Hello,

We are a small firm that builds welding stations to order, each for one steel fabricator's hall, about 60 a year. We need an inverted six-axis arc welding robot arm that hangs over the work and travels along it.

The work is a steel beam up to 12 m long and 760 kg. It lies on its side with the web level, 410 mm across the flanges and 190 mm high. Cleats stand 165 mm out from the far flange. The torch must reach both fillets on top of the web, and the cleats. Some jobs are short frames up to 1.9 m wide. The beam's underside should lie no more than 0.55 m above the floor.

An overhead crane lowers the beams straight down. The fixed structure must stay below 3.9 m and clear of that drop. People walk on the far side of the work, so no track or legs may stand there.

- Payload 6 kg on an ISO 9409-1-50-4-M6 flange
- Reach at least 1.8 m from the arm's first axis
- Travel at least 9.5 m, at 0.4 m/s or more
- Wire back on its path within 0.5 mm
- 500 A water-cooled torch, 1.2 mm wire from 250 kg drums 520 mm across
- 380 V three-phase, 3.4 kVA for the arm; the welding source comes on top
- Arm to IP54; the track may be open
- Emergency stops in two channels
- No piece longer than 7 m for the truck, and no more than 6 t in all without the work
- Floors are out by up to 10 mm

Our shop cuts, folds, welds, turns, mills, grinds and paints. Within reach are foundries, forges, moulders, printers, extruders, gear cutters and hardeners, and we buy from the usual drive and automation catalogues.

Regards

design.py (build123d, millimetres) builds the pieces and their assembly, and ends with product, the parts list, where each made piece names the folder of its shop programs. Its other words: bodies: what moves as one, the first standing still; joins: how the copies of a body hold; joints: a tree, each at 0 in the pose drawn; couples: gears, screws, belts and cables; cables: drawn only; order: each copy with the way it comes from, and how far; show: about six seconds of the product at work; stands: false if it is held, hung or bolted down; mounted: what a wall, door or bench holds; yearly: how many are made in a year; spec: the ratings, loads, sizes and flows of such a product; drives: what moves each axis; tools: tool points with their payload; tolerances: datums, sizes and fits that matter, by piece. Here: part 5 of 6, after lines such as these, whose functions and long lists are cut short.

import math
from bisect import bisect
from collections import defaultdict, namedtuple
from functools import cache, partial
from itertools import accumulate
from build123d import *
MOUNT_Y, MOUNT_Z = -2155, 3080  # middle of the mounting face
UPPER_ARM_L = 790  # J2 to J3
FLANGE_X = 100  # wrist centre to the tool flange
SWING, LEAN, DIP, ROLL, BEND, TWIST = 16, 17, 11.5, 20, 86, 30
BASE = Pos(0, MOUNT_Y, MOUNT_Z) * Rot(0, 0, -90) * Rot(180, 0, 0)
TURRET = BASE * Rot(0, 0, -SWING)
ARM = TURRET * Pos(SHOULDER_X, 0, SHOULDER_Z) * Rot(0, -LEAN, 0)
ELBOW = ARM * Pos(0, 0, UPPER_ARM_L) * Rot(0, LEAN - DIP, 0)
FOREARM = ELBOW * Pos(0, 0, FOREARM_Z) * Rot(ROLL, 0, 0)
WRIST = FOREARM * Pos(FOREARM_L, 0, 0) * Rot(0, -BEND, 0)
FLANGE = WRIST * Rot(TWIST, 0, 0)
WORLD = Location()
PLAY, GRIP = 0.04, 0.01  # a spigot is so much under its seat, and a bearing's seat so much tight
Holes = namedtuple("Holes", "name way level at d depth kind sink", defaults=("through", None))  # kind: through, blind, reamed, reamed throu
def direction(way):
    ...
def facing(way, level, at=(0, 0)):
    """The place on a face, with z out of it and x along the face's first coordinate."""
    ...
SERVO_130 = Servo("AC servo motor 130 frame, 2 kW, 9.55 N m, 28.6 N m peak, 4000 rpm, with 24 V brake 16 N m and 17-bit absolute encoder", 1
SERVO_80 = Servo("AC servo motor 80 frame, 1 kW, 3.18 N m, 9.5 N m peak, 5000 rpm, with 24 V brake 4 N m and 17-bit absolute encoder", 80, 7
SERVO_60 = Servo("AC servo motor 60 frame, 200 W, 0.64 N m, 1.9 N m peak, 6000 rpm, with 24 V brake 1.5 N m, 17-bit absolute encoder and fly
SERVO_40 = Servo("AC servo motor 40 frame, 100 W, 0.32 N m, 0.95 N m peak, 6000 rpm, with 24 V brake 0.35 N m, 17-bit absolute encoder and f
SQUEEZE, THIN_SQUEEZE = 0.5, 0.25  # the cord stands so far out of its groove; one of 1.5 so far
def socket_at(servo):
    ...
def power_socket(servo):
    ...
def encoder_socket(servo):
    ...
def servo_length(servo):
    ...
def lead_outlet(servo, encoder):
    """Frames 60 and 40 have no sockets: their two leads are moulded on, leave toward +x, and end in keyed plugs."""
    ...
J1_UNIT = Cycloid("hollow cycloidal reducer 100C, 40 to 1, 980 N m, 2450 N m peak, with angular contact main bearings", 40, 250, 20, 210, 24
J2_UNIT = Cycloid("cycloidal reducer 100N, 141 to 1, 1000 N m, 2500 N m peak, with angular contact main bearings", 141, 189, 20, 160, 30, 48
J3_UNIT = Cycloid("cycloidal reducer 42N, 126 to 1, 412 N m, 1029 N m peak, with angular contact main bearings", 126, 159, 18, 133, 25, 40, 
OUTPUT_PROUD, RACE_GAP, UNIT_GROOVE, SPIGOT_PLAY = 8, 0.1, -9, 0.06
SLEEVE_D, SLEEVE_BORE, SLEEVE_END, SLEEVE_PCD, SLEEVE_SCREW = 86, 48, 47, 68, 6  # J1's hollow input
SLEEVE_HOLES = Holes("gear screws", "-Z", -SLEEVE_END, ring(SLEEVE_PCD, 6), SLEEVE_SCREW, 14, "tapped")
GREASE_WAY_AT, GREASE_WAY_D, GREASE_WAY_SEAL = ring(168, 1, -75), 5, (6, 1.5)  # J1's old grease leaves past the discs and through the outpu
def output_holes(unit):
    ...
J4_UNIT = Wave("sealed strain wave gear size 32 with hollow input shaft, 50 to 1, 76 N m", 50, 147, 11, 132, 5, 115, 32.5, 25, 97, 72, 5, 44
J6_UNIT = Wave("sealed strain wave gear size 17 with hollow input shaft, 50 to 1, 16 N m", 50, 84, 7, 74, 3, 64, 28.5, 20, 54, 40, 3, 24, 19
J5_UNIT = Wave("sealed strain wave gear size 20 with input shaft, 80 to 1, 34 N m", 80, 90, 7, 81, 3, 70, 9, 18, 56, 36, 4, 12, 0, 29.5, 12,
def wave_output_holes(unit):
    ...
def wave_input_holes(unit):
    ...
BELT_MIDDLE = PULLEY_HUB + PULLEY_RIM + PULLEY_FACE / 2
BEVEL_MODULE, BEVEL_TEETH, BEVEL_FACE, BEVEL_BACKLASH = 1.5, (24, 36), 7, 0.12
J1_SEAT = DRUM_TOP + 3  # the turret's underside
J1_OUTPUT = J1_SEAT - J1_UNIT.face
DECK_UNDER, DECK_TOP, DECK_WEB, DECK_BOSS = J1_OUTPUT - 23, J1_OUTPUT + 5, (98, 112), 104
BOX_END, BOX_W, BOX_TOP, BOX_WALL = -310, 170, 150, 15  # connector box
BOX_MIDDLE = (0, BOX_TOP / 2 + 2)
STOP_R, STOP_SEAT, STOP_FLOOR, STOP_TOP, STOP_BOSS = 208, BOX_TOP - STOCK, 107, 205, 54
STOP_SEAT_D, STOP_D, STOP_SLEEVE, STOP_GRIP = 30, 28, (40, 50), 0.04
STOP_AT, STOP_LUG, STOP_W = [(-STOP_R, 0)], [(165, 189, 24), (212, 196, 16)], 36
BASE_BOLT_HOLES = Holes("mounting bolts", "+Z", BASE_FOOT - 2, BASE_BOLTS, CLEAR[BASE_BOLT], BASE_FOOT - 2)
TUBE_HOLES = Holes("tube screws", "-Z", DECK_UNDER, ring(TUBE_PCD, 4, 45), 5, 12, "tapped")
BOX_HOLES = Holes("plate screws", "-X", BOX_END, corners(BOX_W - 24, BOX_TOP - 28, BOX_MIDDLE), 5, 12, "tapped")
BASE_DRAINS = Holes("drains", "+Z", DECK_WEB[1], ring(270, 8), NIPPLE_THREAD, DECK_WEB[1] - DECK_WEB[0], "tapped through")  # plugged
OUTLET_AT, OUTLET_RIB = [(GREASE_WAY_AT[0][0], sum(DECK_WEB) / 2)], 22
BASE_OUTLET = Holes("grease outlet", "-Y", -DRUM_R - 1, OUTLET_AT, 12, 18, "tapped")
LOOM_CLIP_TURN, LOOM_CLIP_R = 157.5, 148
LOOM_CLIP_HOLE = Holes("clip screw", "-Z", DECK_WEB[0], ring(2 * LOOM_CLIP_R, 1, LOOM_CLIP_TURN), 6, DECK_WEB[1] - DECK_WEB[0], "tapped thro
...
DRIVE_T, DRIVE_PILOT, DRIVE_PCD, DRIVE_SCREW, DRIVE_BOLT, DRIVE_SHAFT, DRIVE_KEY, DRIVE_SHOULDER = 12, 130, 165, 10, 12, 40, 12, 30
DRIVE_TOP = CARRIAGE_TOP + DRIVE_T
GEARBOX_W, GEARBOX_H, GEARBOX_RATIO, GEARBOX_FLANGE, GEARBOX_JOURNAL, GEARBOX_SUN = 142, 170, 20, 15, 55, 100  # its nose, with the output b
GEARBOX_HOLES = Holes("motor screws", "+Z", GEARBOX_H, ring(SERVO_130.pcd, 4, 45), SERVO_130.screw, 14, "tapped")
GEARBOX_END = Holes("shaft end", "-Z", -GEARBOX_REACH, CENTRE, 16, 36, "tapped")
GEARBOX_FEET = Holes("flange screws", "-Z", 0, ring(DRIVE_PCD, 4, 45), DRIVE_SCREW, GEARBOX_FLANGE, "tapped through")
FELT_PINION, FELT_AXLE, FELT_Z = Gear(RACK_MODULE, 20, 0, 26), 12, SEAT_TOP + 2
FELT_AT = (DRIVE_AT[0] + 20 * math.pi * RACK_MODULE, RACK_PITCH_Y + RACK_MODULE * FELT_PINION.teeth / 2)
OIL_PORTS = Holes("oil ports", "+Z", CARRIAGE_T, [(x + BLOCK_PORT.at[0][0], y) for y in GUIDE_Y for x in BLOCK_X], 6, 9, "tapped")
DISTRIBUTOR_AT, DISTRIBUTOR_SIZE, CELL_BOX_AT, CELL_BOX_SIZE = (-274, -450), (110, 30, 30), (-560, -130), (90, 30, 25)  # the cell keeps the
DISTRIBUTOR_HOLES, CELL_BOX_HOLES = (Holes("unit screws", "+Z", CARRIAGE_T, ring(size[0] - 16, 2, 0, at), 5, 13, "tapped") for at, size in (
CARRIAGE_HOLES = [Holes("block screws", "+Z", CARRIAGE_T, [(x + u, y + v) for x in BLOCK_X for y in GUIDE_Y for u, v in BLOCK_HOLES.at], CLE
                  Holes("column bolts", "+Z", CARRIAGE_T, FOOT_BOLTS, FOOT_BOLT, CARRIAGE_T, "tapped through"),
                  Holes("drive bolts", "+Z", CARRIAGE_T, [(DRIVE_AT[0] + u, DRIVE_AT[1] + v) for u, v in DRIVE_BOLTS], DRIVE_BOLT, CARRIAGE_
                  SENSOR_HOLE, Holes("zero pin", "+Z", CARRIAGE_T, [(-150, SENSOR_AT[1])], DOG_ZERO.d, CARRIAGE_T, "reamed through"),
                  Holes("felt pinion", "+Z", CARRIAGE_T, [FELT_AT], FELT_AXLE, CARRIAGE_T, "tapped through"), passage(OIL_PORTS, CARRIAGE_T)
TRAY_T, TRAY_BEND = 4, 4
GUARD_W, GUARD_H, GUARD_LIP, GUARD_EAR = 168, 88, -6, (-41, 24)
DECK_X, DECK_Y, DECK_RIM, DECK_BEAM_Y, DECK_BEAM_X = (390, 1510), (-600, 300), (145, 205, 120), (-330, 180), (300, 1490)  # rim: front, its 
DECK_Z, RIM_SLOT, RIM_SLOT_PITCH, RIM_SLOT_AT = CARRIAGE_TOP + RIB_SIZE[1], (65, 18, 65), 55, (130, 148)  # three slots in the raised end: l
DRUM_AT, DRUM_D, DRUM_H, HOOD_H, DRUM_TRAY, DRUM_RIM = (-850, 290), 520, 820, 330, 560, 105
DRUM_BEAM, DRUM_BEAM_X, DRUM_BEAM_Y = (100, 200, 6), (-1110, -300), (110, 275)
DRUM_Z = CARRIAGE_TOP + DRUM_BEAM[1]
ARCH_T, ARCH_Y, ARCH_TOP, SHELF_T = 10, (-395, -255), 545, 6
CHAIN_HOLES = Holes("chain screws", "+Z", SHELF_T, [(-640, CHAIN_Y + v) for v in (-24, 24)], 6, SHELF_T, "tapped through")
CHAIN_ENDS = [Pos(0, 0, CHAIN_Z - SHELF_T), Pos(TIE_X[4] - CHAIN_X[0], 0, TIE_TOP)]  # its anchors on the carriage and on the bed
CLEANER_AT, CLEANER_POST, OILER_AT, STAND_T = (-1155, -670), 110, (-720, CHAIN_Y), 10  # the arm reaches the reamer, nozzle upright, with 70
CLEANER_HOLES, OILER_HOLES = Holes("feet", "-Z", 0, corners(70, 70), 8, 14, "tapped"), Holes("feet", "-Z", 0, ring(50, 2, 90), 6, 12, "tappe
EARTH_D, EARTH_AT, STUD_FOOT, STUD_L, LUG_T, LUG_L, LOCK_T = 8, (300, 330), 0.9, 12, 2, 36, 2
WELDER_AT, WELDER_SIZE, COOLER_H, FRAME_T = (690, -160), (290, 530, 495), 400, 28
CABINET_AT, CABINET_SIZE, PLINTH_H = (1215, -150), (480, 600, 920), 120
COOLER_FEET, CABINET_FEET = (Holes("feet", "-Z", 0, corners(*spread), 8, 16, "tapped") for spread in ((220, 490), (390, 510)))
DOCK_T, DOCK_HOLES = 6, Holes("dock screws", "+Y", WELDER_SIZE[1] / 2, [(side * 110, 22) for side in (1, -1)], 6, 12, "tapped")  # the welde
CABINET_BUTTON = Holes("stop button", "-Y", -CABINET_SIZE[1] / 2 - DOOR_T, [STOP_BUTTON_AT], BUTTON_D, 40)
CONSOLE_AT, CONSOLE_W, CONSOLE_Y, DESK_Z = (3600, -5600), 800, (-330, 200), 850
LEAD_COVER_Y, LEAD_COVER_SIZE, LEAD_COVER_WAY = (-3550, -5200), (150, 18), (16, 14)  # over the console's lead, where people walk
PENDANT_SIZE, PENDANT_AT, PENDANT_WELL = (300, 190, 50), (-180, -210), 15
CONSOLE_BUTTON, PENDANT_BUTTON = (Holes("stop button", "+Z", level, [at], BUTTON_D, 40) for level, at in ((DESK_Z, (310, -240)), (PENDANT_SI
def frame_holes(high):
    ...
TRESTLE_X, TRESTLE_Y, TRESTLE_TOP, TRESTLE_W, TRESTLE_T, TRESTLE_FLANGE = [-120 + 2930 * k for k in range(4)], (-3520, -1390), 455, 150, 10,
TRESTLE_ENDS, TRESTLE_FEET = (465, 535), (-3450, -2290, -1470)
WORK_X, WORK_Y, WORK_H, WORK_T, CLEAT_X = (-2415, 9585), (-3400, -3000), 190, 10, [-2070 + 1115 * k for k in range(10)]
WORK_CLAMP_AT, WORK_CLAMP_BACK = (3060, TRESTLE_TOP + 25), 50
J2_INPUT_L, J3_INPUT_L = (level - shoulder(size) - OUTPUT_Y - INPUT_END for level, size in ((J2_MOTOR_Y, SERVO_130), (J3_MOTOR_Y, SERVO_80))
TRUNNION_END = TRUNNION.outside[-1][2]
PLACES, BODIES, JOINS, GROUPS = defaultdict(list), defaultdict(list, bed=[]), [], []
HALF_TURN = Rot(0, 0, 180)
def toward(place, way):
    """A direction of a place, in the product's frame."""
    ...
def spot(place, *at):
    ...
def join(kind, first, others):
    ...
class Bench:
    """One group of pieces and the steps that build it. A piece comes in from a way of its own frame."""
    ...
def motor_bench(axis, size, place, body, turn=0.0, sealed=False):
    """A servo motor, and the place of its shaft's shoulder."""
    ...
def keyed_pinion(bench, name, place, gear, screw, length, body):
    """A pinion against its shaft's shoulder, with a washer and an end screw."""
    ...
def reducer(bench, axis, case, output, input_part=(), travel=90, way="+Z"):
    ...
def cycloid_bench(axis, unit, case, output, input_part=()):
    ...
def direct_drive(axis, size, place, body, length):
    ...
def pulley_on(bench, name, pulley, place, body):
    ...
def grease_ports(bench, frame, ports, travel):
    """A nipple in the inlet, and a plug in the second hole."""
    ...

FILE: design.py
def belt_drive(axis, side, size, at, pulleys):
    """A wrist motor on its slotted plate, with its leads toward the hatch, and the place of its belt."""
    pad = FOREARM * facing("+-"[side < 0] + "Y", side * PAD_Y, at)
    bench = motor_bench(axis, size, pad * Rot(0, 0, 90 * side), "forearm", 90 * side)
    bench.put(f"{axis} motor plate", pad, "+Z", 40)
    bench.screws(f"{axis} motor screw", bench.place, Holes("flange", "-Z", 0, motor_plate_holes(size).at, size.screw, 0), size.flange, size.flange + MOTOR_PLATE_T)
    pulley_on(bench, f"{axis} motor pulley", pulleys[0], pad * HALF_TURN * Pos(0, 0, PULLEY_Y - PAD_Y), f"{axis} rotor")
    slope = math.degrees(math.atan2(WRIST_AT[1] - at[1], WRIST_AT[0] - at[0]))
    bench.belt = FOREARM * facing("-Y", side * (PULLEY_Y + BELT_MIDDLE), at) * Rot(0, 0, slope)
    return bench


def coupling_place(hole, encoder):
    """Where a wrist motor's plug meets its socket, which lies in the clip."""
    return facing("+X", LEAD_CLIP_AT[0] - LEAD_CLIP_SIZE[0], (hole.level + direction(hole.way).Y * LEAD_CLIP_SIZE[2] / 2, LEAD_CLIP_AT[1] + (0.5 - encoder) * LEAD_CLIP_PITCH))


def earth_point(bench, place, on):
    bench.put("Earth stud", place, "+Z", 20, weld=on)
    bench.put("Earth lug", place * Pos(0, 0, STUD_FOOT), "+Z", 20)
    bench.put("Earth lock washer", place * Pos(0, 0, STUD_FOOT + LUG_T), "+Z", 20)
    bench.put("Earth nut", place * Pos(0, 0, STUD_FOOT + LUG_T + LOCK_T), "+Z", 20)


def beam_end(n, y):
    return facing("-+"[n] + "X", RAIL_X[n], (y, FOOT_T + BEAM_SIZE / 2))


def cover_places(beam):
    return [beam * Pos(n * COVER_L, -BEAM_SIZE / 2 - STAY_T, -FOOT_T) for n in range(COVERS)]


def stay_places(beam):
    return [cover * Pos(x, STAY_T, 0) for cover in cover_places(beam) for x in COVER_SCREWS_X]


# J1 and J2 on the bench
J1_SEAT_AT = facing("-Z", J1_SEAT)
j1_unit = cycloid_bench("J1", J1_UNIT, (TURRET * J1_SEAT_AT, "turret"), (BASE * J1_SEAT_AT, "carriage"), [("J1 reducer input", TURRET * J1_SEAT_AT, "J1 input")])
j1_unit.stretch("Grease way seal", BASE * Pos(*GREASE_WAY_AT[0], J1_OUTPUT + GREASE_WAY_SEAL[1] / 2 - THIN_SQUEEZE), body="carriage")
CENTRE_GEAR_AT = TURRET * Pos(0, 0, J1_SEAT + SLEEVE_END - WHEEL_PILOT)
j1_unit.put("Centre gear", CENTRE_GEAR_AT, "+Z", 20, "J1 input")
j1_unit.screws("Centre gear screw", TURRET * J1_SEAT_AT, SLEEVE_HOLES, WHEEL_WEB, 20, "J1 input")
j1_drive = motor_bench("J1", SERVO_130, TURRET * facing("-Z", J1_DECK, J1_MOTOR_AT), "turret", 180 / J1_PINION.teeth, True)
keyed_pinion(j1_drive, "J1 pinion", j1_drive.shaft, J1_PINION, SERVO_130.end_screw, 20, "J1 rotor")
J2_SEAT_AT = facing("-Y", J2_SEAT, SHOULDER)
j2_unit = cycloid_bench("J2", J2_UNIT, (TURRET * J2_SEAT_AT, "turret"), (ARM * facing("-Y", J2_SEAT), "upper arm"))
j2_drive = direct_drive("J2", SERVO_130, TURRET * facing("-Y", J2_MOTOR_Y, SHOULDER) * HALF_TURN, "turret", J2_INPUT_L)

CONNECTOR_AT = BASE * facing("-X", BOX_END, BOX_MIDDLE)
BOARD_PLACE, LID_PLACE = CONNECTOR_AT * Pos(*BOARD_AT, PLATE_T + BOARD_STAND), CONNECTOR_AT * Pos(*LID_AT, PLATE_T)
SOCKET_PLACES = [CONNECTOR_AT * Pos(*at, PLATE_T) for at in SOCKET_AT]
connectors = Bench("connector plate", "carriage")
connectors.put("Connector plate", CONNECTOR_AT)
connectors.put("Socket", SOCKET_PLACES, "+Z", 30)
connectors.screws("Socket screw", CONNECTOR_AT, PLATE_HOLES[0], SOCKET_FLANGE[1], 8)
connectors.put("Standoff", [BOARD_PLACE * Pos(*at, -BOARD_STAND) for at in BOARD_SCREWS], "+Z", 10)
connectors.put("Battery board", BOARD_PLACE, "+Z", 30)
connectors.screws("Small screw", BOARD_PLACE, Holes("standoffs", "+Z", 0, BOARD_SCREWS, 3, 0), BOARD_T, 6)
connectors.put("Battery lead grommet", CONNECTOR_AT * Pos(*BATTERY_LEAD_AT, PLATE_T), "+Z", 15, press=["Connector plate-1"])
join("glue", connectors.put("Cover tape", LID_PLACE, "+Z", 40), ["Connector plate-1"])
connectors.put("Battery cover", LID_PLACE, "+Z", 40)
connectors.screws("Battery cover screw", CONNECTOR_AT, LID_HOLES, LID_EAR, 12, travel=45)

robot = Bench("arm", "turret")
robot.put("Turret", TURRET)
robot.put("Tube seal", TURRET * Pos(0, 0, SEAL_SEAT - TUBE_SEAL[2]), "-Z", 110, press=["Turret-1"])  # its lip looks toward the grease
robot.take(j1_unit, TURRET, "-Z", 90)
robot.screws("J1 case screw", TURRET, J1_CASE_HOLES, J1_UNIT.thick, 35)
robot.put("Base", BASE, "-Z", 120, "carriage")
robot.screws("J1 output screw", BASE * J1_SEAT_AT, output_holes(J1_UNIT), J1_OUTPUT - DECK_UNDER, 40, "carriage")
robot.put("Centre tube", BASE * Pos(0, 0, DECK_UNDER), "-Z", 280, "carriage")
robot.screws("Tube screw", BASE, TUBE_HOLES, 6, 16, "carriage")
robot.put("Tube liner", BASE * Pos(0, 0, DECK_UNDER), "-Z", 290, "carriage")
robot.screws("Liner screw", BASE * Pos(0, 0, DECK_UNDER), LINER_HOLES, LINER_FLANGE_T, 12, "carriage")
LOOM_CLIP_AT = BASE * Rot(0, 0, LOOM_CLIP_TURN) * facing("-Z", DECK_WEB[0], (LOOM_CLIP_R, 0)) * Rot(0, 0, -90)
robot.put("Loom clip", LOOM_CLIP_AT, "+Z", 110, "carriage")
robot.screws("Clip screw", BASE, LOOM_CLIP_HOLE, TRUNK_CLIP_T, 12, "carriage")
robot.put("Tube grommet", TURRET * Pos(0, 0, COLLAR_TOP), "+Z", 220, press=["Turret-1"])
robot.put("Outlet plug", BASE * facing(BASE_OUTLET.way, BASE_OUTLET.level + 2, OUTLET_AT[0]), "+Z", 20, "carriage")
robot.put("Grease plug", [BASE * facing("-Z", DECK_WEB[0], at) for at in BASE_DRAINS.at], "+Z", 110, "carriage")
grease_ports(robot, TURRET, TURRET_GREASE[0], 240)
robot.take(j1_drive, TURRET, "+Z", 400)
robot.screws("Motor screw M8", TURRET, J1_MOTOR_HOLES, SERVO_130.flange, 25)
stop = robot.put("Stop pin", BASE * Pos(*STOP_AT[0]), "+Z", 50, "carriage", press=["Base-1"])

robot.put("J1 buffer", BASE * Pos(*STOP_AT[0], STOP_TOP - STOP_SLEEVE[1]), "+Z", 60, "carriage", press=stop)
robot.take(connectors, CONNECTOR_AT, "+Z", 50)
robot.screws("Plate screw", BASE, BOX_HOLES, PLATE_T, 12, "carriage")
robot.take(j2_unit, TURRET, "-Y", 80)
robot.screws("J2 case screw", TURRET, J2_CASE_HOLES, J2_UNIT.thick, 35)
grease_ports(robot, TURRET, TURRET_GREASE[1], 100)
robot.take(j2_drive, TURRET, "+Y", 220)
robot.screws("Motor screw M8", TURRET, J2_MOTOR_HOLES, SERVO_130.flange, 25)
TRUNK_CLIP_AT = TURRET * facing(TRUNK_CLIP_HOLE.way, TRUNK_CLIP_HOLE.level, TRUNK_CLIP_HOLE.at[0])
robot.put("Trunk clip", TRUNK_CLIP_AT, "+Z", 20)
robot.screws("Clip screw", TURRET, TRUNK_CLIP_HOLE, TRUNK_CLIP_T, 12)
robot.put("Upper arm", ARM, "-Y", 60, "upper arm")
robot.screws("J2 output screw", ARM * facing("-Y", J2_SEAT), output_holes(J2_UNIT), OUTPUT_Y - ARM_WEB_Y, 35, "upper arm")

# J3 and J4
J3_OUTPUT_AT = ARM * facing("-Y", J3_SEAT, (0, UPPER_ARM_L))
j3_unit = cycloid_bench("J3", J3_UNIT, (ELBOW * facing("-Y", J3_SEAT), "elbow"), (J3_OUTPUT_AT, "upper arm"))
j3_drive = direct_drive("J3", SERVO_80, ELBOW * facing("-Y", J3_MOTOR_Y) * HALF_TURN, "elbow", J3_INPUT_L)
J4_SEAT_AT, J4_OUTPUT_AT = ELBOW * facing("+X", J4_SEAT, J4_AXIS), FOREARM * facing("+X", J4_SEAT)
J4_INPUT_AT = J4_SEAT_AT * Rot(0, 0, J4_MOTOR_TURN)
j4_unit = Bench("J4 reducer", "elbow")
reducer(j4_unit, "J4", (J4_SEAT_AT, "elbow"), (J4_OUTPUT_AT, "forearm"), [("J4 wave generator", J4_INPUT_AT, "J4 input")])
j4_unit.stretch(f"O-ring {J4_UNIT.body}", J4_SEAT_AT * Pos(0, 0, UNIT_GROOVE))
j4_unit.put("J4 gear", J4_INPUT_AT * facing("-Z", J4_PILOT - J4_UNIT.length), "+Z", 20, "J4 input")
j4_unit.screws("J4 gear screw", J4_INPUT_AT, wave_input_holes(J4_UNIT), J4_WEB, 8, "J4 input")
j4_drive = motor_bench("J4", SERVO_60, ELBOW * facing("+X", J4_MOTOR_X, J4_MOTOR_AT) * Rot(0, 0, J4_MOTOR_TURN) * HALF_TURN, "elbow", 180 / J4_PINION.teeth, True)
keyed_pinion(j4_drive, "J4 pinion", j4_drive.shaft, J4_PINION, SERVO_60.end_screw, 12, "J4 rotor")
ROLL_AT = FOREARM * facing("+X", J4_OUTPUT)
roll = Bench("roll flange", "forearm")
roll.put("Roll flange", ROLL_AT)
roll.put("Hose guide", ROLL_AT * Pos(0, 0, 10 - GUIDE_L), "-Z", 20, press=["Roll flange-1"])
SLEEVE_AT = j4_drive.place * facing("-Z", 0)

elbow = Bench("elbow", "elbow")
elbow.put("Elbow", ELBOW)
elbow.take(j3_unit, ELBOW, "-Y", 70)
elbow.screws("J3 case screw", ELBOW, J3_CASE_HOLES, J3_UNIT.thick, 30)
grease_ports(elbow, ELBOW, ELBOW_GREASE, 70)
elbow.take(j3_drive, ELBOW, "+Y", 160)
elbow.screws("Motor screw M5", ELBOW, J3_MOTOR_HOLES, SERVO_80.flange, 20)
elbow.take(j4_unit, ELBOW, "+X", 90)
elbow.screws("J4 case screw", ELBOW, J4_CASE_HOLES, J4_UNIT.thick, 20)
elbow.put("Guide seal", ELBOW * facing("-X", J4_REAR + GUIDE_SEAL[2] + 1, J4_AXIS), "+Z", 20, press=["Elbow-1"])
elbow.take(j4_drive, ELBOW, "-X", 70)
elbow.screws("Motor screw M4", ELBOW, J4_MOTOR_HOLES, SERVO_60.flange, 16)
TIE_PLACES = [ELBOW * facing(SLEEVE_TIES.way, SLEEVE_TIES.level, at) for at in SLEEVE_TIES.at]
elbow.put("Tie rod", [place * Pos(0, 0, TIE_L - TIE_IN) for place in TIE_PLACES], "+Z", 30)
elbow.put("Motor sleeve", SLEEVE_AT, "+Z", 120)
elbow.put("Motor cap", SLEEVE_AT * Pos(0, 0, SLEEVE_L), "+Z", 20)
elbow.put("Tie nut, thread lock", [place * Pos(0, 0, SLEEVE_L + CAP_END) for place in TIE_PLACES], "+Z", 15)
elbow.put("Lead grommet", [SLEEVE_AT * Pos(*at, SLEEVE_L + CAP_END) for at in CAP_LEAD_HOLES.at], "+Z", 15, press=["Motor cap-1"])
elbow.take(roll, ELBOW, "+X", 130)
elbow.screws("J4 output screw", J4_OUTPUT_AT, wave_output_holes(J4_UNIT), ROLL_OUTPUT_HOLES.depth, 18, "forearm")
for end in (Pos(0, 0, 10), facing("-Z", 10 - GUIDE_L) * HALF_TURN):
    elbow.put("Guide grommet", ROLL_AT * end, "+Z", 40, "forearm", press=["Hose guide-1"])
grease_ports(elbow, ELBOW, J4_GREASE, 30)
STAY_CLAMP_AT = ELBOW * facing(STAY_CLAMP_HOLE.way, STAY_CLAMP_HOLE.level, STAY_CLAMP_HOLE.at[0]) * Rot(0, 0, 90)
elbow.put("Hose stay", ELBOW, "-Y", 20)
elbow.screws("Hose stay screw", ELBOW, HOSE_STAY_HOLES, HOSE_STAY_T, 20)
elbow.put("Hose clamp", STAY_CLAMP_AT, "+Z", 20)
elbow.screws("Clamp screw", ELBOW, STAY_CLAMP_HOLE, CLAMP_SIZE[2], 65)

# J5 and J6
J5_SEAT_AT, J5_OUTPUT_AT = FOREARM * facing("+Y", -PAD_Y, WRIST_AT), WRIST * facing("+Y", -PAD_Y)
J6_SEAT_AT, J6_OUTPUT_AT = WRIST * facing("+X", J6_SEAT), FLANGE * facing("+X", J6_SEAT)
TRUNNION_AT, NECK_AT = WRIST * facing("+Y", 0), FOREARM * facing("+X", NECK_START)
j5_drive = belt_drive("J5", -1, SERVO_60, J5_MOTOR_AT, J5_PULLEYS)
j6_drive = belt_drive("J6", 1, SERVO_40, J6_MOTOR_AT, J6_PULLEYS)
j6_unit = Bench("J6 reducer", "wrist")
reducer(j6_unit, "J6", (J6_SEAT_AT, "wrist"), (J6_OUTPUT_AT, "flange"), [("J6 wave generator", J6_SEAT_AT, "J6 input")])
j6_unit.stretch(f"O-ring {J6_UNIT.body}", J6_SEAT_AT * Pos(0, 0, UNIT_GROOVE))
j6_unit.put("Bevel wheel", WRIST * facing("+X", 0), "-Z", 20, "J6 input")
j6_unit.screws("Bevel screw", J6_SEAT_AT, wave_input_holes(J6_UNIT), BEVEL_GRIP, 8, "J6 input")
trunnion = Bench("trunnion", "wrist")
trunnion.put("Trunnion", TRUNNION_AT)
for level, way in ((TRUNNION_Y, "-Z"), (TRUNNION_END - PINION_BEARING[2], "+Z")):
    inner, outer = trunnion.unit([("Pinion bearing inner", TRUNNION_AT * Pos(0, 0, level), "J6 shaft"), ("Pinion bearing outer", TRUNNION_AT * Pos(0, 0, level), "wrist")], way, 45)
    join("press", [outer], ["Trunnion-1"])
    join("press", [inner], ["Bevel pinion-1"])
    if way == "-Z":
        trunnion.put("Bevel pinion", TRUNNION_AT, "-Z", 70, "J6 shaft")
        trunnion.put("Bearing spacer", TRUNNION_AT * Pos(0, 0, level + PINION_BEARING[2]), "+Z", 60, "J6 shaft")
trunnion.put("Pulley spacer", TRUNNION_AT * Pos(0, 0, TRUNNION_END), "+Z", 30, "J6 shaft")
trunnion.put("Pinion key", TRUNNION_AT, "+X", 10, "J6 shaft")
pulley_on(trunnion, "J6 wrist pulley", J6_PULLEYS[1], TRUNNION_AT * Pos(0, 0, PULLEY_Y), "J6 shaft")

neck = Bench("neck", "forearm")
neck.put("Forearm neck", NECK_AT)
for holes in NECK_DOWELS:
    neck.put("Neck dowel", NECK_AT * facing(holes.way, holes.level, holes.at[0]) * Pos(0, 0, -NECK_DOWEL_IN), "+Z", 20, press=["Forearm neck-1"])

forearm = Bench("forearm", "forearm")
forearm.put("Forearm fork", FOREARM)
forearm.take(neck, NECK_AT, "-Z", 20)
forearm.screws("Neck screw", FOREARM, FORK_HOLES[0], NECK_WEB + 1, 30)
forearm.put("Wrist housing", WRIST, "+X", 130, "wrist")
reducer(forearm, "J5", (J5_SEAT_AT, "forearm"), (J5_OUTPUT_AT, "wrist"), [("J5 wave generator", J5_SEAT_AT, "J5 input")], 50, "-Z")
forearm.screws("Wrist case screw", FOREARM, J5_CASE_HOLES, J5_UNIT.thick, 14)
forearm.screws("J5 output screw", J5_OUTPUT_AT, wave_output_holes(J5_UNIT), J5_OUTPUT_HOLES.depth, 14, "wrist")
forearm.take(j6_unit, WRIST, "+X", 70)
forearm.screws("Wrist case screw", WRIST, J6_CASE_HOLES, J6_UNIT.thick, 14, "wrist")
forearm.take(trunnion, WRIST, "+Y", 70)
forearm.screws("Trunnion screw", WRIST, TRUNNION_HOLES, TRUNNION_FLANGE_HOLES.depth, 10, "wrist")
inner, outer = forearm.unit([("Support bearing inner", TRUNNION_AT * Pos(0, 0, SUPPORT_Y), "wrist"), ("Support bearing outer", TRUNNION_AT * Pos(0, 0, SUPPORT_Y), "forearm")], "+Z", 50)
join("press", [inner], ["Trunnion-1"])
pulley_on(forearm, "J5 wrist pulley", J5_PULLEYS[1], FOREARM * facing("-Y", -PULLEY_Y, WRIST_AT), "J5 input")
for axis, drive, plate_holes in zip(("J5", "J6"), (j5_drive, j6_drive), MOTOR_PLATE_HOLES):
    forearm.take(drive, FOREARM, plate_holes.way, 130)
    forearm.screws("Motor plate screw", FOREARM, plate_holes, MOTOR_PLATE_T, 12)
    forearm.stretch(f"{axis} belt", drive.belt, "wound")
forearm.put("Tool flange", FLANGE * facing("+X", J6_OUTPUT), "+Z", 20, "flange")
forearm.screws("Flange screw", J6_OUTPUT_AT, wave_output_holes(J6_UNIT)._replace(at=TOOL_OUTPUT_HOLES.at), TOOL_T - TOOL_OUTPUT_HOLES.sink[1], 12, "flange")
forearm.put("Stem seal", FLANGE * facing("+X", J6_OUTPUT + STEM_SEAL_Z), "+Z", 20, "flange", press=["Tool flange-1"])
for name, port in zip(("Grease nipple", "Grease plug"), WRIST_GREASE):
    forearm.put(name, WRIST * facing(port.way, port.level, port.at[0]), "+Z", 20, "wrist")

robot.take(elbow, ELBOW, "+Y", 60)
robot.screws("J3 output screw", J3_OUTPUT_AT, output_holes(J3_UNIT), OUTPUT_Y - ARM_WEB_Y, 35, "upper arm")
robot.put("Grease plug", [ARM * facing(ARM_PORTS.way, ARM_PORTS.level, at) for at in ARM_PORTS.at], "+Z", 75, "upper arm")
for name, (hub, _, _), holes in zip(("Shoulder cap", "Elbow cap"), ARM_ENDS, CAP_HOLES):
    robot.put(name, ARM * facing("-Y", ARM_OUTER, hub), "+Z", 20, "upper arm")
    robot.screws("Cap screw", ARM, holes, CAP_T, 10, "upper arm")
for holes in ARM_BUFFER_HOLES:
    robot.put("Arm buffer", ARM * facing(holes.way, holes.level, holes.at[0]), "+Z", 25, "upper arm")
robot.put("Hose clamp", [ARM * facing("-Y", CLAMP_Y, at) for at in CLAMP_AT], "+Z", 20, "upper arm")
robot.screws("Clamp screw", ARM, CLAMP_HOLES, CLAMP_SIZE[2], 65, "upper arm")
robot.take(forearm, FOREARM, "+X", 30)
robot.screws("Neck screw", ROLL_AT, ROLL_NECK_HOLES, NECK_GRIP, 30, "forearm", 90, 150)
# The harness is threaded now; the wrist's motors are plugged to it before the covers go on.
for hole, cover_screws, cover in zip(LEAD_CLIP_HOLES, COVER_HOLES, ("Right cover", "Left cover")):
    foot = FOREARM * facing(hole.way, hole.level, LEAD_CLIP_AT)
    clip = robot.put("Lead clip", foot, "+Z", 30, "forearm")
    robot.screws("Lead clip screw", FOREARM, hole, LEAD_CLIP_SIZE[2], 25, "forearm")
    for encoder in (0, 1):
        mouth = FOREARM * coupling_place(hole, encoder)
        join("clamp", robot.put("Lead socket", mouth, "+Z", 30, "forearm"), clip)
        robot.put("Lead plug", mouth * facing("-Z", 0), "+Z", 15, "forearm")
    robot.put(cover, FOREARM, cover_screws.way, 40, "forearm")  # covers, caps and the connector plate lie on liquid gasket, which is not drawn
    robot.screws("Cover screw", FOREARM, cover_screws, COVER_GRIP, 16, "forearm")

# Welding gear
feeder = Bench("feeder", "elbow")
feeder.put("Feeder bracket", ELBOW)
feeder.put("Wire feeder", ELBOW, "+Z", 20)
feeder.screws("Feeder screw", ELBOW, FEEDER_HOLES, BRACKET_T, 14)
feeder.put("Feeder drive", ELBOW, "+Z", 20)
feeder.screws("Feeder screw", ELBOW, FEEDER_DRIVE_HOLES, BRACKET_T, 14)
feeder.put("Junction box", ELBOW, "-Y", 120)
feeder.screws("Junction screw", ELBOW, JUNCTION_HOLES, BRACKET_T, 14)
feeder.put("Gas valve", ELBOW, "+Y", 20)
feeder.screws("Motor plate screw", ELBOW, VALVE_HOLES, BRACKET_T, 12)
MOUNT_AT, TRACKER_PLATE_AT = FLANGE * facing("+X", FLANGE_X), FLANGE * facing("+X", 0) * facing("-Y", MOUNT_D / 2 + TRACKER_PLATE_T)
TORCH_AT, TRACKER_PLACE = MOUNT_AT * Pos(0, 0, MOUNT_L) * Rot(0, 0, TORCH_CLOCK), MOUNT_AT * Pos(0, MOUNT_D / 2 + TRACKER_PLATE_T, -FLANGE_X) * TRACKER_POSE
NOZZLE_AT, SWIVEL_AT = TORCH_AT * nozzle_place(), WRIST * facing("+X", SWIVEL_SEAT)
BOOT_PLACE = FOREARM * Location(Plane(HOSE_EXIT[0], x_dir=(0, 1, 0), z_dir=Vector(HOSE_EXIT[1]) - HOSE_EXIT[0])) * Pos(0, 0, BOOT_AT)
swivel, torch, tracker = Bench("swivel", "wrist"), Bench("torch", "flange"), Bench("seam tracker", "flange")
swivel.put("Hose swivel", SWIVEL_AT)
swivel.stretch("Swivel seal", SWIVEL_AT * Pos(0, 0, THIN_SQUEEZE - SWIVEL_SEAL[1] / 2))
torch.unit([*((name, TORCH_AT, "flange") for name in ("Torch", "Torch tail", "Tail nipple")), ("Nozzle", NOZZLE_AT, "flange")])
torch.put("Swivel socket", TORCH_AT, "-Z", 20)
tracker.put("Seam tracker", TRACKER_PLACE)
tracker.put("Tracker plate", TRACKER_PLATE_AT, "+Z", 20)
tracker.screws("Tracker screw", TRACKER_PLACE, TRACKER_HOLES, TRACKER_PLATE_T, 14)

# Rail bed
station = Bench("station", "bed")
RACK_BEAMS = [Pos(RAIL_X[0] + n * BEAM_L, BEAM_Y[0], FOOT_T) for n in range(2)]
PLAIN_BEAMS = [Pos(RAIL_X[0] + (n + 1) * BEAM_L, BEAM_Y[1], FOOT_T) * HALF_TURN for n in range(2)]
INWARD = (1, -1)  # from each beam, and from each end, toward the middle
TRAVEL = [end + inward * (RAIL_BUFFER.high + OVERRUN - END_T) - striker for end, inward, striker in zip(RAIL_X, INWARD, STRIKER_X)]
BED_EARTH = Pos(TIE_X[5], RAIL_MIDDLE, TIE_TOP) * HALF_TURN
GUIDE_EDGE, RACK_EDGE = Pos(BEAM_L, GUIDE_SHOULDER, SEAT_FOOT + SEAT_BLANK) * HALF_TURN, Pos(0, RACK_SHOULDER, SEAT_FOOT + SEAT_BLANK)
for n, (near, far) in enumerate(zip(RACK_BEAMS, PLAIN_BEAMS)):
    bed, tie_x, lane = Bench(f"rail bed {n + 1}", "bed"), TIE_X[5 * n:5 * n + 5], []
    first = bed.put("Rack beam", near)
    ties = bed.put("Rail tie", [Pos(x, BEAM_Y[0] + BEAM_SIZE / 2, FOOT_T) * Rot(0, 0, 90) for x in tie_x], "+Z", 250, weld=first)
    second = bed.put("Plain beam", far, "-Y", 50, weld=ties)
    for y, place, beam in zip(BEAM_Y, (near, far), (first, second)):
        for foot, tie in zip(bed.put("Rail foot", [Pos(x, y) for x in tie_x], "-Z", 20, weld=beam), ties):
            join("weld", [foot], [tie])
        bed.put("Cover stay", stay_places(place), "-Y", 20, weld=beam)
        bed.put("Beam cap", beam_end(n, y), "+Z", 30, weld=beam)
    bed.put("Limit dog", Pos(TRAVEL[n] + (2 * n - 1) * (DOG_SIZE[0] + SENSOR_D) / 2, SENSOR_AT[1], BEAM_TOP), "+Z", 20, weld=second)
    troughs = [Pos(x + LANE_L / 2, CHAIN_Y, TIE_TOP) for x in LANE_X[n]]
    for place, start in zip(troughs, LANE_X[n]):
        lane = bed.put("Chain trough", place, "+Z", 250, weld=lane + [tie for tie, x in zip(ties, tie_x) if start < x < start + LANE_L + 10])
    if not n:
        bed.put("Chain anchor", CHAIN_ENDS[1], "+Z", 250, weld=ties[-1:])
    else:
        earth_point(bed, BED_EARTH, ties[:1])
        bars = [place * turn for place in troughs for turn in (WORLD, HALF_TURN)]
        bed.put("Glide bar", bars, "+Z", 100)
        bed.screws("Glide bar screw", bars[::2], GLIDE_HOLES, LANE_T, 16)
        bed.screws("Glide bar screw", bars[1::2], GLIDE_HOLES, LANE_T, 16)
    for label, place, beam, edge in (("Guide", near, first, GUIDE_EDGE), ("Guide", far, second, GUIDE_EDGE), ("Rack", near, first, RACK_EDGE)):
        seat = Bench(f"{label.lower()} seat {len(PLACES[f'{label} seat']) + 1}", "bed")
        strip = seat.put(f"{label} seat", place)
        seat.put("Seat shoulder", place * edge, "+Z", 10, weld=strip)
        join("glue", bed.put(f"{label} bedding", place, "+Z", 100), beam + strip)  # spread as a paste
        bed.take(seat, WORLD, "+Z", 100)
    bed.put("Levelling screw", [Pos(x + u, y + v, JACK_L) for x in tie_x for y in BEAM_Y for u, v in JACK_HOLES.at], "+Z", 30)
    station.take(bed, WORLD, "+X", 400)
for y, way, inward in zip(BEAM_Y, ("+Y", "-Y"), INWARD):
    splice = facing(way, y + inward * BEAM_SIZE / 2, (sum(RAIL_X) / 2, FOOT_T + BEAM_SIZE / 2))
    station.put("Splice plate", splice, "+Z", 20)
    station.screws("Splice screw", splice, Holes("splice", "+Z", 0, SPLICE_AT, SPLICE_HOLES.d, 0), SPLICE_SIZE[2], 25)
station.put("Supply box", WORLD, "+Z", 220)
# Guides and rack are clamped against their shoulders while they are screwed down.
for y, beams in zip(GUIDE_Y, (RACK_BEAMS, PLAIN_BEAMS)):
    station.put("Guide rail", Pos(RAIL_X[0], y, SEAT_TOP), "+Z", 50)
    station.screws("Guide screw", beams, GUIDE_HOLES, SEAT_BEDDING + SEAT_T + GUIDE_GRIP, 45)
    for x in BLOCK_X[::-1]:
        station.put("Guide block", Pos(x, y, SEAT_TOP), "-X", x - RAIL_X[0] + BLOCK_SIZE[0], "carriage")
station.put("Rack", Pos(RAIL_X[0], RACK_PITCH_Y, SEAT_TOP), "+Z", 50)
station.screws("Rack screw", RACK_BEAMS, RACK_HOLES, SEAT_BEDDING + SEAT_T + RACK_GRIP, 45)
for n, x in enumerate(x - inward * END_T for x, inward in zip(RAIL_X, INWARD)):
    for y, inward in zip(BEAM_Y, INWARD):
        end = Location(Plane((x - (INWARD[n] + inward) * END_T / 2, y, 0), x_dir=(0, inward, 0), z_dir=(inward, 0, 0)))
        station.put("End plate", end, "+-"[inward == INWARD[n]] + "Z", 30)
        station.screws("End bolt", beam_end(n, y), BEAM_CAP_HOLES, END_T, 40)
        station.put("Rail buffer", facing("+-"[n] + "X", x, (y + inward * BUFFER_IN, RAIL_BUFFER_Z)), "+Z", 25)

# Carriage
CARRIAGE_AT, DRIVE_PLATE_AT, GEARBOX_AT = Pos(0, 0, CARRIAGE_Z), Pos(*DRIVE_AT, CARRIAGE_TOP), Pos(*DRIVE_AT, DRIVE_TOP)
carriage = Bench("carriage", "carriage")
plate = carriage.put("Carriage plate", CARRIAGE_AT)
carriage.put("Carriage rib", [Pos(x, RAIL_MIDDLE - RIB_L / 2, CARRIAGE_Z - RIB_SIZE[1]) * Rot(0, 0, 90) for x in RIB_X], "-Z", 20, weld=plate)
carriage.put("Striker", [Pos(x + end * STRIKER_SIZE[0] / 2, y + side * BUFFER_IN, CARRIAGE_Z - STRIKER_SIZE[2]) for x, end in zip(STRIKER_X, INWARD) for y, side in zip(BEAM_Y, INWARD)], "-Z", 20, weld=plate)
carriage.put("Pinion guard", Pos(*DRIVE_AT, CARRIAGE_Z - GUARD_H), "-Z", 20, weld=plate)
CARRIAGE_EARTH = Pos(*EARTH_AT, CARRIAGE_TOP)
earth_point(carriage, CARRIAGE_EARTH, plate)
beams = carriage.put("Deck beam", [Pos(DECK_BEAM_X[0], y, CARRIAGE_TOP) for y in DECK_BEAM_Y], weld=plate)
carriage.put("Equipment deck", Pos(0, 0, DECK_Z), weld=beams)
beams = carriage.put("Drum beam", [Pos(DRUM_BEAM_X[0], y, CARRIAGE_TOP) for y in DRUM_BEAM_Y], weld=plate)
drum_deck = carriage.put("Drum deck", Pos(*DRUM_AT, DRUM_Z), weld=beams)
arches = carriage.put("Chain arch", [facing("-Y", y) for y in ARCH_Y], "+Y", 60, weld=plate)
carriage.put("Chain anchor", CHAIN_ENDS[0], "+Z", 250, weld=arches)
carriage.put("Cleaner shelf", Pos(0, 0, ARCH_TOP), weld=arches)
for name, screw, at, holes in (("Torch cleaner", "Cleaner screw", CLEANER_AT, CLEANER_HOLES), ("Oiler", "Oiler screw", OILER_AT, OILER_HOLES)):
    carriage.put(name, Pos(*at, ARCH_TOP + STAND_T))
    carriage.screws(screw, Pos(*at, ARCH_TOP + STAND_T), holes, STAND_T, 20)
FELT_PLACE = Pos(*FELT_AT, FELT_Z)
carriage.unit([("Felt pinion axle", FELT_PLACE, "carriage"), ("Felt pinion", FELT_PLACE * Rot(0, 0, 180 / FELT_PINION.teeth), "felt pinion")], "-Z", 40)
FITTING_PLACES = [Pos(x, y, CARRIAGE_TOP) * Rot(0, 0, math.copysign(90, RAIL_MIDDLE - y)) for x, y in OIL_PORTS.at] + [Pos(*FELT_AT, CARRIAGE_TOP)]
carriage.put("Oil fitting", FITTING_PLACES, "+Z", 20)
for name, screw, at, size, holes in (("Oil distributor", "Distributor screw", DISTRIBUTOR_AT, DISTRIBUTOR_SIZE, DISTRIBUTOR_HOLES), ("Rail battery box", "Battery box screw", CELL_BOX_AT, CELL_BOX_SIZE, CELL_BOX_HOLES)):
    carriage.put(name, Pos(*at, CARRIAGE_TOP))
    carriage.screws(screw, CARRIAGE_AT, holes, size[2], size[2] + 10)
BLOCK_PLACES = [Pos(x, y, SEAT_TOP) for x in BLOCK_X for y in GUIDE_Y]
join("glue", station.put("Block bedding", [place * Pos(0, 0, GUIDE_H) for place in BLOCK_PLACES], "+Z", 20, "carriage"), plate)  # spread as a paste on the waxed blocks, so it stays with the plate
station.take(carriage, WORLD, "+Z", 150)
station.screws("Block screw", BLOCK_PLACES, BLOCK_HOLES, BLOCK_BEDDING + CARRIAGE_T, 45, "carriage")
station.put("Limit switch", Pos(*SENSOR_AT, BEAM_TOP + DOG_SIZE[2] + 4), "+Z", 70, "carriage")
station.put("Switch nut", Pos(*SENSOR_AT, CARRIAGE_TOP), "+Z", 30, "carriage")
for name, anchor, on in (("Drag chain lower run", CHAIN_ENDS[1], "bed"), ("Drag chain", CHAIN_ENDS[0], "carriage")):
    station.stretch(name, WORLD, "threaded", on)
    station.screws("Chain screw", anchor, CHAIN_HOLES, SHELF_T, 12, on)

rail_drive = motor_bench("rail", SERVO_130, GEARBOX_AT * facing("-Z", GEARBOX_H), "carriage")
gearbox = Bench("rail gearbox", "carriage")
GEARBOX_OUTPUT_AT = GEARBOX_AT * Rot(0, 0, 180 / RAIL_PINION.teeth)
gearbox.unit([("Gearbox case", GEARBOX_AT, "carriage"), ("Gearbox output", GEARBOX_OUTPUT_AT, "rail pinion"), ("Gearbox input", rail_drive.shaft, "rail rotor")])
gearbox.put("Drive plate", DRIVE_PLATE_AT, "-Z", 110)
gearbox.screws("Gearbox screw", GEARBOX_AT, GEARBOX_FEET, DRIVE_T, 25, travel=120)
keyed_pinion(gearbox, "Rail pinion", GEARBOX_OUTPUT_AT * facing("-Z", -DRIVE_SHOULDER), RAIL_PINION, GEARBOX_END.d, 35, "rail pinion")
gearbox.take(rail_drive, WORLD, "+Z", 70)
gearbox.screws("Motor screw M8", GEARBOX_AT, GEARBOX_HOLES, SERVO_130.flange, 25)
station.take(gearbox, WORLD, "+Z", 400)
station.screws("Drive bolt", CARRIAGE_AT, CARRIAGE_HOLES[2], DRIVE_T, 35, "carriage")
for beams in (RACK_BEAMS, PLAIN_BEAMS):
    station.put("Rail cover", [place for beam in beams for place in cover_places(beam)], "-Y", 200)
    station.screws("Stay screw", [place for beam in beams for place in stay_places(beam)], STAY_HOLE, COVER_T, 10)

# Column and boom
column, boom = Bench("column", "carriage"), Bench("boom", "carriage")
GUSSET_AT = facing("-Y", GUSSET[2] / 2, (WIDTH / 2, 0))
foot = column.put("Column foot", Pos(0, 0, CARRIAGE_TOP))
side = column.put("Column side", facing("+X", COLUMN_IN[1]), "+Y", weld=foot)
back = column.put("Column back", facing("-Y", COLUMN_Y[1]), "-Z", weld=foot + side)
bulkheads = column.put("Column bulkhead", [Pos(0, 0, z) for z in COLUMN_BULKHEADS], "-X", 400, weld=side + back)
front = column.put("Column front", WORLD, "-Y", weld=foot + side + bulkheads)
sides = column.put("Column side", facing("+X", -WIDTH / 2), "-Z", weld=foot + back + front) + side
head = [column.put("Head side", facing("+X", x), "+Y", weld=[below])[0] for x, below in zip((-WIDTH / 2, COLUMN_IN[1]), sides)]
head += column.put("Head back", facing("-Y", COLUMN_Y[1]), "-Z", weld=head + back)
head += column.put("Head front", Pos(0, COLUMN_Y[0], COLUMN_NECK) * Rot(HEAD_FLARE, 0, 0) * facing("-Y", COLUMN_T), "+Z", weld=head[:2] + front)
flange = column.put("Head flange", Pos(0, 0, COLUMN_TOP), weld=head)
for turn, wall in zip((180, 0), head):
    column.put("Gusset", [Pos(0, y, COLUMN_TOP) * Rot(180, 0, turn) * GUSSET_AT for y in GUSSET_Y], "+X", weld=[wall, *flange])
for x, wall in zip((-WIDTH / 2, COLUMN_IN[1]), sides):
    column.put("Lifting lug", facing("+X", x, (COLUMN_Y[0], SLING_Z)), "-X", 20, weld=[wall])
column.stretch("Column grommet", facing("-Y", COLUMN_Y[1], CABLE_IN))
station.take(column, WORLD, "+Z", 100)
station.screws("Column bolt", CARRIAGE_AT, CARRIAGE_HOLES[1], COLUMN_FOOT_T, 50, "carriage")

floors = boom.put("Boom bottom", Pos(0, 0, BOOM_LOW))
floors += boom.put("Boom tip chord", Pos(0, 0, BOOM_LOW), "-Y", weld=floors)
walls = [[], []]
for x, way in ((-WIDTH / 2, "-Z"), (BOOM_IN[1], "+Z")):
    walls[0] += boom.put("Boom side", facing("+X", x), way, weld=floors[:1])
    walls[1] += boom.put("Boom tip side", facing("+X", x), way, weld=[floors[1], walls[0][-1]])
for y in BOOM_BULKHEADS:
    boom.put("Boom bulkhead", facing("-Y", y), "+Y", 280, weld=[floors[y < BOOM_SPLICE], *walls[y < BOOM_SPLICE]])
roofs = boom.put("Boom top", Pos(0, 0, BOOM_TOP - BOOM_T), weld=walls[0])
roofs += boom.put("Boom tip chord", Pos(0, 0, BOOM_TOP - BOOM_T), weld=walls[1] + roofs)
for k, (y, way) in enumerate(((BOOM_Y[1], "-Z"), (BOOM_Y[0] + BOOM_T, "+Z"))):
    boom.put("Boom end", facing("-Y", y), way, weld=[floors[k], roofs[k], *walls[k]])
flange = boom.put("Boom flange", Pos(0, 0, BOOM_LOW - FLANGE_T), "-Z", weld=walls[0])
for turn, wall in zip((180, 0), walls[0]):
    boom.put("Gusset", [Pos(0, y, BOOM_LOW) * Rot(0, 0, turn) * GUSSET_AT for y in GUSSET_Y], "+X", weld=[wall, *flange])
PAD_AT, POST_AT = Pos(0, MOUNT_Y, MOUNT_Z), Pos(*ROD_AT, BOOM_TOP) * Rot(0, 0, ROD_TURN)
boom.put("Arm pad", PAD_AT, "-Z", weld=[floors[1], *walls[1]])
post = boom.put("Rod post", POST_AT, weld=roofs[:1])
ROD_PLACE = POST_AT * Pos(-POST_D, 0, ROD_Z)
boom.put("Conduit rod", ROD_PLACE, "+X", 100, weld=post)
for way, x in (("-X", 0), ("+X", ROD_L)):
    boom.put("Tube plug", ROD_PLACE * facing(way, x), "+Z", 20, press=["Conduit rod-1"])
boom.put("Conduit clip", ROD_PLACE * Pos(CLIP_X, 0, 0), "+X", 50)
join("clamp", ["Conduit clip-1"], ["Conduit rod-1"])
HANGER_TOP = Pos(*HANGER_AT, BOOM_LOW + BOOM_T)
HANGER_PLACE = HANGER_TOP * Pos(0, 0, HANGER_THREAD.depth - HANGER_L - HANGER_BOSS) * Rot(0, 0, HANGER_TURN)
boom.put("Hanger rod", HANGER_TOP, "-Z", 20)
boom.put("Hanger nut", facing("-Z", BOOM_LOW, HANGER_AT), "+Z", HANGER_L)
boom.put("Hanger clip", HANGER_PLACE, "-Z", 20)
boom.stretch("Boom grommet", facing("+X", -WIDTH / 2, BOOM_EYE))
boom.stretch("Hose grip", Pos(*CABLE_OUT, BOOM_LOW))
boom.put("Dowel", [PAD_AT * Pos(*at, -8) for at in PAD_HOLES[1].at], "-Z", 20, press=["Arm pad-1"])
station.take(boom, WORLD, "+Z", 100)
station.screws("Boom bolt", Pos(0, 0, COLUMN_TOP), HEAD_FLANGE_HOLES, FLANGE_T, 40, "carriage")

station.take(robot, WORLD, "-Z", 60)
station.screws("Arm bolt", PAD_AT, PAD_HOLES[0], BASE_BOLT_HOLES.depth, 45, "carriage", 55, 300)
station.put("Plug", SOCKET_PLACES, "+Z", 30, "carriage")
station.take(feeder, ELBOW, "+Y", 200)
station.screws("Bracket screw", ELBOW, BRACKET_HOLES, BRACKET_T, 20, "elbow")
J4_PLUG_PLACES = [ELBOW * facing(JUNCTION_SOCKETS.way, JUNCTION_SOCKETS.level, at) for at in JUNCTION_SOCKETS.at]
station.put("Lead plug", J4_PLUG_PLACES, "+Z", 15, "elbow")
HOSE_PIN_AT = ELBOW * facing(HOSE_PIN_SEAT.way, HOSE_PIN_SEAT.level, J4_AXIS)
station.put("Hose pin", HOSE_PIN_AT, "+Z", HOSE_PIN_L + 5, "elbow")
station.put("Hose pin screw", ELBOW * facing(HOSE_PIN_CLAMP.way, HOSE_PIN_CLAMP.level - PLAY / 2, HOSE_PIN_CLAMP.at[0]), "+Z", 15, "elbow")
station.put("Hose boot", BOOT_PLACE, "+Z", 60, "forearm", press=["Forearm fork-1"])
join("glue", station.put("Hose trough", WRIST, "-X", 70, "wrist"), ["Wrist housing-1"])
station.take(swivel, SWIVEL_AT, "-Z", 210)
station.screws("Motor plate screw", WRIST, SWIVEL_HOLES, SWIVEL_FLANGE + TROUGH_WALL, 12, "wrist", 70)
station.put("Collision mount", MOUNT_AT, "+Z", 40, "flange")
station.screws("Mount screw", FLANGE * facing("+X", J6_OUTPUT), TOOL_HOLES, MOUNT_GRIP, 20, "flange")
station.take(torch, MOUNT_AT, "+Z", SWIVEL_SOCKET_L - SOCKET_FACE + 20)
station.screws("Tube screw", MOUNT_AT, MOUNT_HOLES[0], TORCH_FLANGE, 16, "flange")
station.take(tracker, MOUNT_AT, "+Y", 30)
station.screws("Tracker screw", MOUNT_AT, MOUNT_HOLES[1], TRACKER_PLATE_T, 14, "flange")

DECK_FLOOR, DRUM_PLACE = DECK_Z + TRAY_T, Pos(*DRUM_AT, DRUM_Z + TRAY_T)
COOLER_PLACE, WELDER_PLACE, CABINET_PLACE = Pos(*WELDER_AT, DECK_FLOOR), Pos(*WELDER_AT, DECK_FLOOR + COOLER_H), Pos(*CABINET_AT, DECK_FLOOR)
for name, place, high in (("Water cooler", COOLER_PLACE, COOLER_H), ("Welder", WELDER_PLACE, WELDER_SIZE[2])):
    case = Bench(name.lower(), "carriage")
    case.put(name, place)
    case.put(f"{name} frame", place, "-Y")
    case.screws("Tube screw", place, frame_holes(high), 6, 16, travel=50)
    station.take(case, WORLD, "+Z", 250)
station.screws("Dock screw", WELDER_PLACE, DOCK_HOLES, DOCK_T, 14, "carriage")
station.put("Control cabinet", CABINET_PLACE, "+Z", 250, "carriage")
for place, feet in ((COOLER_PLACE, COOLER_FEET), (CABINET_PLACE, CABINET_FEET)):
    station.screws("Deck screw", place, feet, TRAY_T, 16, "carriage")
CONSOLE_PLACE = Pos(*CONSOLE_AT)
PENDANT_PLACE = CONSOLE_PLACE * Pos(*PENDANT_AT, DESK_Z - PENDANT_WELL)
station.put("Teach pendant", PENDANT_PLACE, rests=station.put("Console", CONSOLE_PLACE))
for place, hole, on in ((CABINET_PLACE, CABINET_BUTTON, "carriage"), (CONSOLE_PLACE, CONSOLE_BUTTON, "bed"), (PENDANT_PLACE, PENDANT_BUTTON, "bed")):
    station.put("Stop button", place * facing(hole.way, hole.level, hole.at[0]), "+Z", 50, on)
station.put("Lead cover", Pos(CONSOLE_AT[0], LEAD_COVER_Y[0]), "+Z", 50)  # stuck to the floor
drum = station.put("Wire drum", DRUM_PLACE, "+Z", 130, "carriage", rests=drum_deck)
station.put("Drum hood", DRUM_PLACE * Pos(0, 0, DRUM_H), "+Z", 30, "carriage", rests=drum)

# Trestles and the work
tops = []
for n, x in enumerate(TRESTLE_X):
    trestle = Bench(f"trestle {n + 1}", "bed")
    low = trestle.put("Trestle flange", Pos(x, 0, TRESTLE_T))
    trestle.put("Trestle foot", [Pos(x, y) for y in TRESTLE_FEET], "-Z", 20, weld=low)
    web = trestle.put("Trestle web", facing("+X", x - TRESTLE_T / 2), "+Y", weld=low)
    tops += trestle.put("Trestle flange", Pos(x, 0, TRESTLE_TOP - TRESTLE_FLANGE), weld=web)
    trestle.put("Trestle front", facing("-Y", TRESTLE_Y[0], (x, 0)), "+Z", weld=low + web + tops[-1:])
    trestle.put("Trestle back", facing("-Y", TRESTLE_Y[1] + TRESTLE_FLANGE, (x, 0)), "-Z", weld=low + web + tops[-1:])
    station.take(trestle, WORLD, "+Z", 50)
work = station.put("Workpiece", WORLD, "+Z", 50, rests=tops)
WORK_CLAMP_PLACE = facing("+Y", WORK_Y[1] + WORK_T / 2, WORK_CLAMP_AT)
join("clamp", station.put("Work clamp", WORK_CLAMP_PLACE, "+Y", 50), work)


# ---------------------------------------------------------------- motion
def hinge(name, on, moves, place, way="+Z", limits=None, drawn=0):
    """limits count from the arm's zero pose, and drawn is the joint's angle from it in the pose drawn."""
    entry = {"name": name, "type": "hinge", "on": on, "moves": moves, "at": spot(place, 0, 0, 0), "axis": toward(place, way)}
    return {**entry, "range": [limit - drawn for limit in limits]} if limits else entry


def follows(follower, driver, ratio, first, second, **how):
    return {"follows": follower, "drive": driver, **({"ratio": ratio} if ratio else {}), "between": [first, second], **how}


JOINTS = [{"name": "rail", "type": "slide", "on": "bed", "moves": "carriage", "at": [0, GUIDE_Y[0], BEAM_TOP + GUIDE_TOP / 2], "axis": [1, 0, 0], "range": TRAVEL},
          hinge("J1", "carriage", "turret", BASE * Pos(0, 0, J1_SEAT), "+Z", (-167, 167), -SWING),
          hinge("J2", "turret", "upper arm", ARM * Pos(0, J2_SEAT, 0), "+Y", (-90, 155), -LEAN),
          hinge("J3", "upper arm", "elbow", ELBOW * Pos(0, J3_SEAT, 0), "+Y", (-165, 85), LEAN - DIP),
          hinge("J4", "elbow", "forearm", J4_SEAT_AT, "+Z", (-190, 190), ROLL),
          hinge("J5", "forearm", "wrist", WRIST, "+Y", (-130, 130), -BEND),
          hinge("J6", "wrist", "flange", J6_SEAT_AT, "+Z", (-360, 360), TWIST),
          hinge("rail pinion", "carriage", "rail pinion", GEARBOX_AT), hinge("rail rotor", "carriage", "rail rotor", rail_drive.place, "-Z"), hinge("felt pinion", "carriage", "felt pinion", FELT_PLACE),
          hinge("J1 input", "turret", "J1 input", CENTRE_GEAR_AT), hinge("J1 rotor", "turret", "J1 rotor", j1_drive.place, "-Z"),
          hinge("J2 rotor", "turret", "J2 rotor", j2_drive.place, "-Z"), hinge("J3 rotor", "elbow", "J3 rotor", j3_drive.place, "-Z"),
          hinge("J4 input", "elbow", "J4 input", J4_SEAT_AT), hinge("J4 rotor", "elbow", "J4 rotor", j4_drive.place),
          hinge("J5 input", "forearm", "J5 input", J5_SEAT_AT), hinge("J5 rotor", "forearm", "J5 rotor", j5_drive.place, "-Z"),
          hinge("J6 input", "wrist", "J6 input", J6_SEAT_AT), hinge("J6 shaft", "wrist", "J6 shaft", TRUNNION_AT * Pos(0, 0, SUPPORT_Y)), hinge("J6 rotor", "forearm", "J6 rotor", j6_drive.place)]

COUPLES = [follows("rail pinion", "rail", -360 / (math.pi * RACK_MODULE * RAIL_PINION.teeth), "Rail pinion-1", "Rack-1"),
           follows("felt pinion", "rail", -360 / (math.pi * RACK_MODULE * FELT_PINION.teeth), "Felt pinion-1", "Rack-1"),
           follows("rail rotor", "rail pinion", GEARBOX_RATIO, "Gearbox input-1", "Gearbox output-1", unit=True),
           follows("J1 input", "J1", J1_UNIT.ratio, "J1 reducer input-1", "J1 reducer output-1", unit=True),
           follows("J1 rotor", "J1 input", -J1_WHEEL.teeth / J1_PINION.teeth, "J1 pinion-1", "Centre gear-1"),
           follows("J2 rotor", "J2", J2_UNIT.ratio, "J2 reducer input-1", "J2 reducer output-1", unit=True),
           follows("J3 rotor", "J3", -J3_UNIT.ratio, "J3 reducer input-1", "J3 reducer output-1", unit=True),
           follows("J4 input", "J4", -J4_UNIT.ratio, "J4 wave generator-1", "J4 reducer output-1", unit=True),
           follows("J4 rotor", "J4 input", -J4_WHEEL.teeth / J4_PINION.teeth, "J4 pinion-1", "J4 gear-1"),
           follows("J5 input", "J5", -J5_UNIT.ratio, "J5 wave generator-1", "J5 reducer output-1", unit=True),
           follows("J5 rotor", "J5 input", None, "J5 motor pulley-1", "J5 wrist pulley-1", belt="J5 belt-1"),
           follows("J6 input", "J6", -J6_UNIT.ratio, "J6 wave generator-1", "J6 reducer output-1", unit=True),
           follows("J6 shaft", "J6 input", -BEVEL_TEETH[1] / BEVEL_TEETH[0], "Bevel pinion-1", "Bevel wheel-1"),
           follows("J6 rotor", "J6 shaft", None, "J6 motor pulley-1", "J6 wrist pulley-1", belt="J6 belt-1")]
# Rated and peak torque: the motor's through the gearing and its losses, or the reducer's own where that is less.
DRIVES = [{"joint": joint, "by": [drive.motor, drive.rotor], "rated": rated, "peak": peak, "speed": speed, "brake": True, **({"with": "J5"} if joint == "J6" else {})}
          for joint, drive, rated, peak, speed in (("rail", rail_drive, 3500, 10500, 500), ("J1", j1_drive, 900, 2450, 169), ("J2", j2_drive, 1000, 2500, 169), ("J3", j3_drive, 320, 950, 169),
                                                   ("J4", j4_drive, 49, 145, 301), ("J5", j5_drive, 34, 74, 220), ("J6", j6_drive, 13, 34, 600))]


def cable(d, *runs, finish="black rubber"):
    """Each run is a body, a frame and points in it; a point may end in the way that the cable heads there."""
    stations = [(body, frame, p) for body, frame, *points in runs for p in points]
    places = [Vector(spot(frame, *p[:3])) for _, frame, p in stations]
    ways = [Vector(), *((b - a).normalized() for a, b in zip(places, places[1:])), Vector()]
    headings = [toward(frame, p[3]) if p[3:] else [round(v, 4) for v in (ways[k] + ways[k + 1]).normalized()] for k, (_, frame, p) in enumerate(stations)]
    return {"d": d, "finish": finish, "through": [[body, list(at), way] for (body, _, _), at, way in zip(stations, places, headings)]}


def motor_lead(drive, encoder):
    """The last run of a motor's lead: along the frame, and into its angled plug."""
    size = drive.size
    if encoder:
        end = (size.cap / 8, -size.cap / 5, -servo_length(size) - 0.6 * encoder_socket(size))
    else:
        end = (power_socket(size) / 2, socket_at(size), size.encoder / 2 - servo_length(size))
    out, bend = size.frame / 2 + 16, max(size.frame / 3, 32)
    return drive.body, drive.place, (out, end[1], end[2] + bend, "-Z"), (out - bend, *end[1:], "-X"), (*end, "-X")


def j4_lead(encoder):
    """From the motor through its cap to a socket of the junction box."""
    x, y, z = lead_outlet(SERVO_60, encoder)
    return cable(WRIST_LEAD, ("elbow", j4_drive.place, (x, y, z, "+X"), (x + LEAD_BEND, y, z - LEAD_BEND, "-Z"), (x + LEAD_BEND, y, -SLEEVE_L - CAP_END - CAP_BUNG.high, "-Z")),
                 ("elbow", ELBOW, (-52, 22 + 22 * encoder, 142 + 12 * encoder, "-Z"), (-80, 22 + 22 * encoder, 116, "-X")), ("elbow", J4_PLUG_PLACES[encoder], (0, 0, LEAD_PLUG_L, "-Z")))


def wrist_leads(drive, cheek, encoder):
    """The motor's own lead and the one from the elbow: both by the hatch and over the cheek's rib to their coupling."""
    hole, hatch = LEAD_CLIP_HOLES[cheek], HATCH_X[cheek]
    side, coupling, outlet = direction(hole.way).Y, coupling_place(hole, encoder), lead_outlet(drive.size, encoder)
    (x, y, _), (_, floor, z) = (FOREARM.inverse() * drive.place * Pos(outlet)).position, coupling.position
    high, low, rib, over = HATCH_Z + 10 - 7 * encoder, HATCH_Z - 14 + 6 * encoder, 704, side * (CHEEK_Y + 5)
    x = min(max(x, hatch - 20), hatch + 20)
    own = cable(WRIST_LEAD, ("forearm", drive.place, (*outlet, "+X")),
                ("forearm", FOREARM, (x, y, high + 20, "-Z"), (x, side * 54, high, hole.way), (x + 24, over, high, "+X"), (rib, over, high, "+X")), ("forearm", FOREARM * coupling, (0, 0, -LEAD_PLUG_L, "+Z")))
    turn, lane = LEAD_CLIP_AT[0] - LEAD_CLIP_SIZE[0] + LEAD_PLUG_L, low - 12
    fed = cable(WRIST_LEAD, *through_j4(2 * cheek + encoder),
                ("forearm", FOREARM, (470, side * (12 + 10 * (cheek == encoder)), low + 8), (hatch - 42, side * 32, low, "+X"), (hatch - 18, side * 54, low, hole.way), (hatch + 6, over, low, "+X"),
                 (rib, over, low, "+X"), (750, floor, lane, "+X"), (turn + 25 - 10 * encoder, floor, lane, "+X"), (turn + 25 - 10 * encoder + (z - lane) / 2, floor, (z + lane) / 2, "+Z"),
                 (turn + 25 - 10 * encoder, floor, z, "-X"), (turn, floor, z, "-X")))
    return own, fed


def behind_column(start, z, y=330):
    """From the back of the cabinet or the welder to behind the column."""
    return "carriage", WORLD, (*start, "+Y"), (start[0] - 130, y - 40, start[2] - 20), (380, y, z + 40)


def through_boom(u, v):
    """Into the column, up through its bulkheads and along the boom."""
    middle = BOOM_LOW + BOOM_DEEP / 2
    return ("carriage", WORLD, (150 + u, 400 - u, 560 + v), (u, COLUMN_Y[1] + 15, CABLE_IN[1] + v, "-Y"), (u, COLUMN_Y[1] - 25, CABLE_IN[1] + v, "-Y"), (u, v, COLUMN_BULKHEADS[0] - 80, "+Z"), (u, v, BOOM_LOW, "+Z"),
            (u, -160, middle + v, "-Y"), (u, BOOM_BULKHEADS[1] - 40, middle + v, "-Y"))
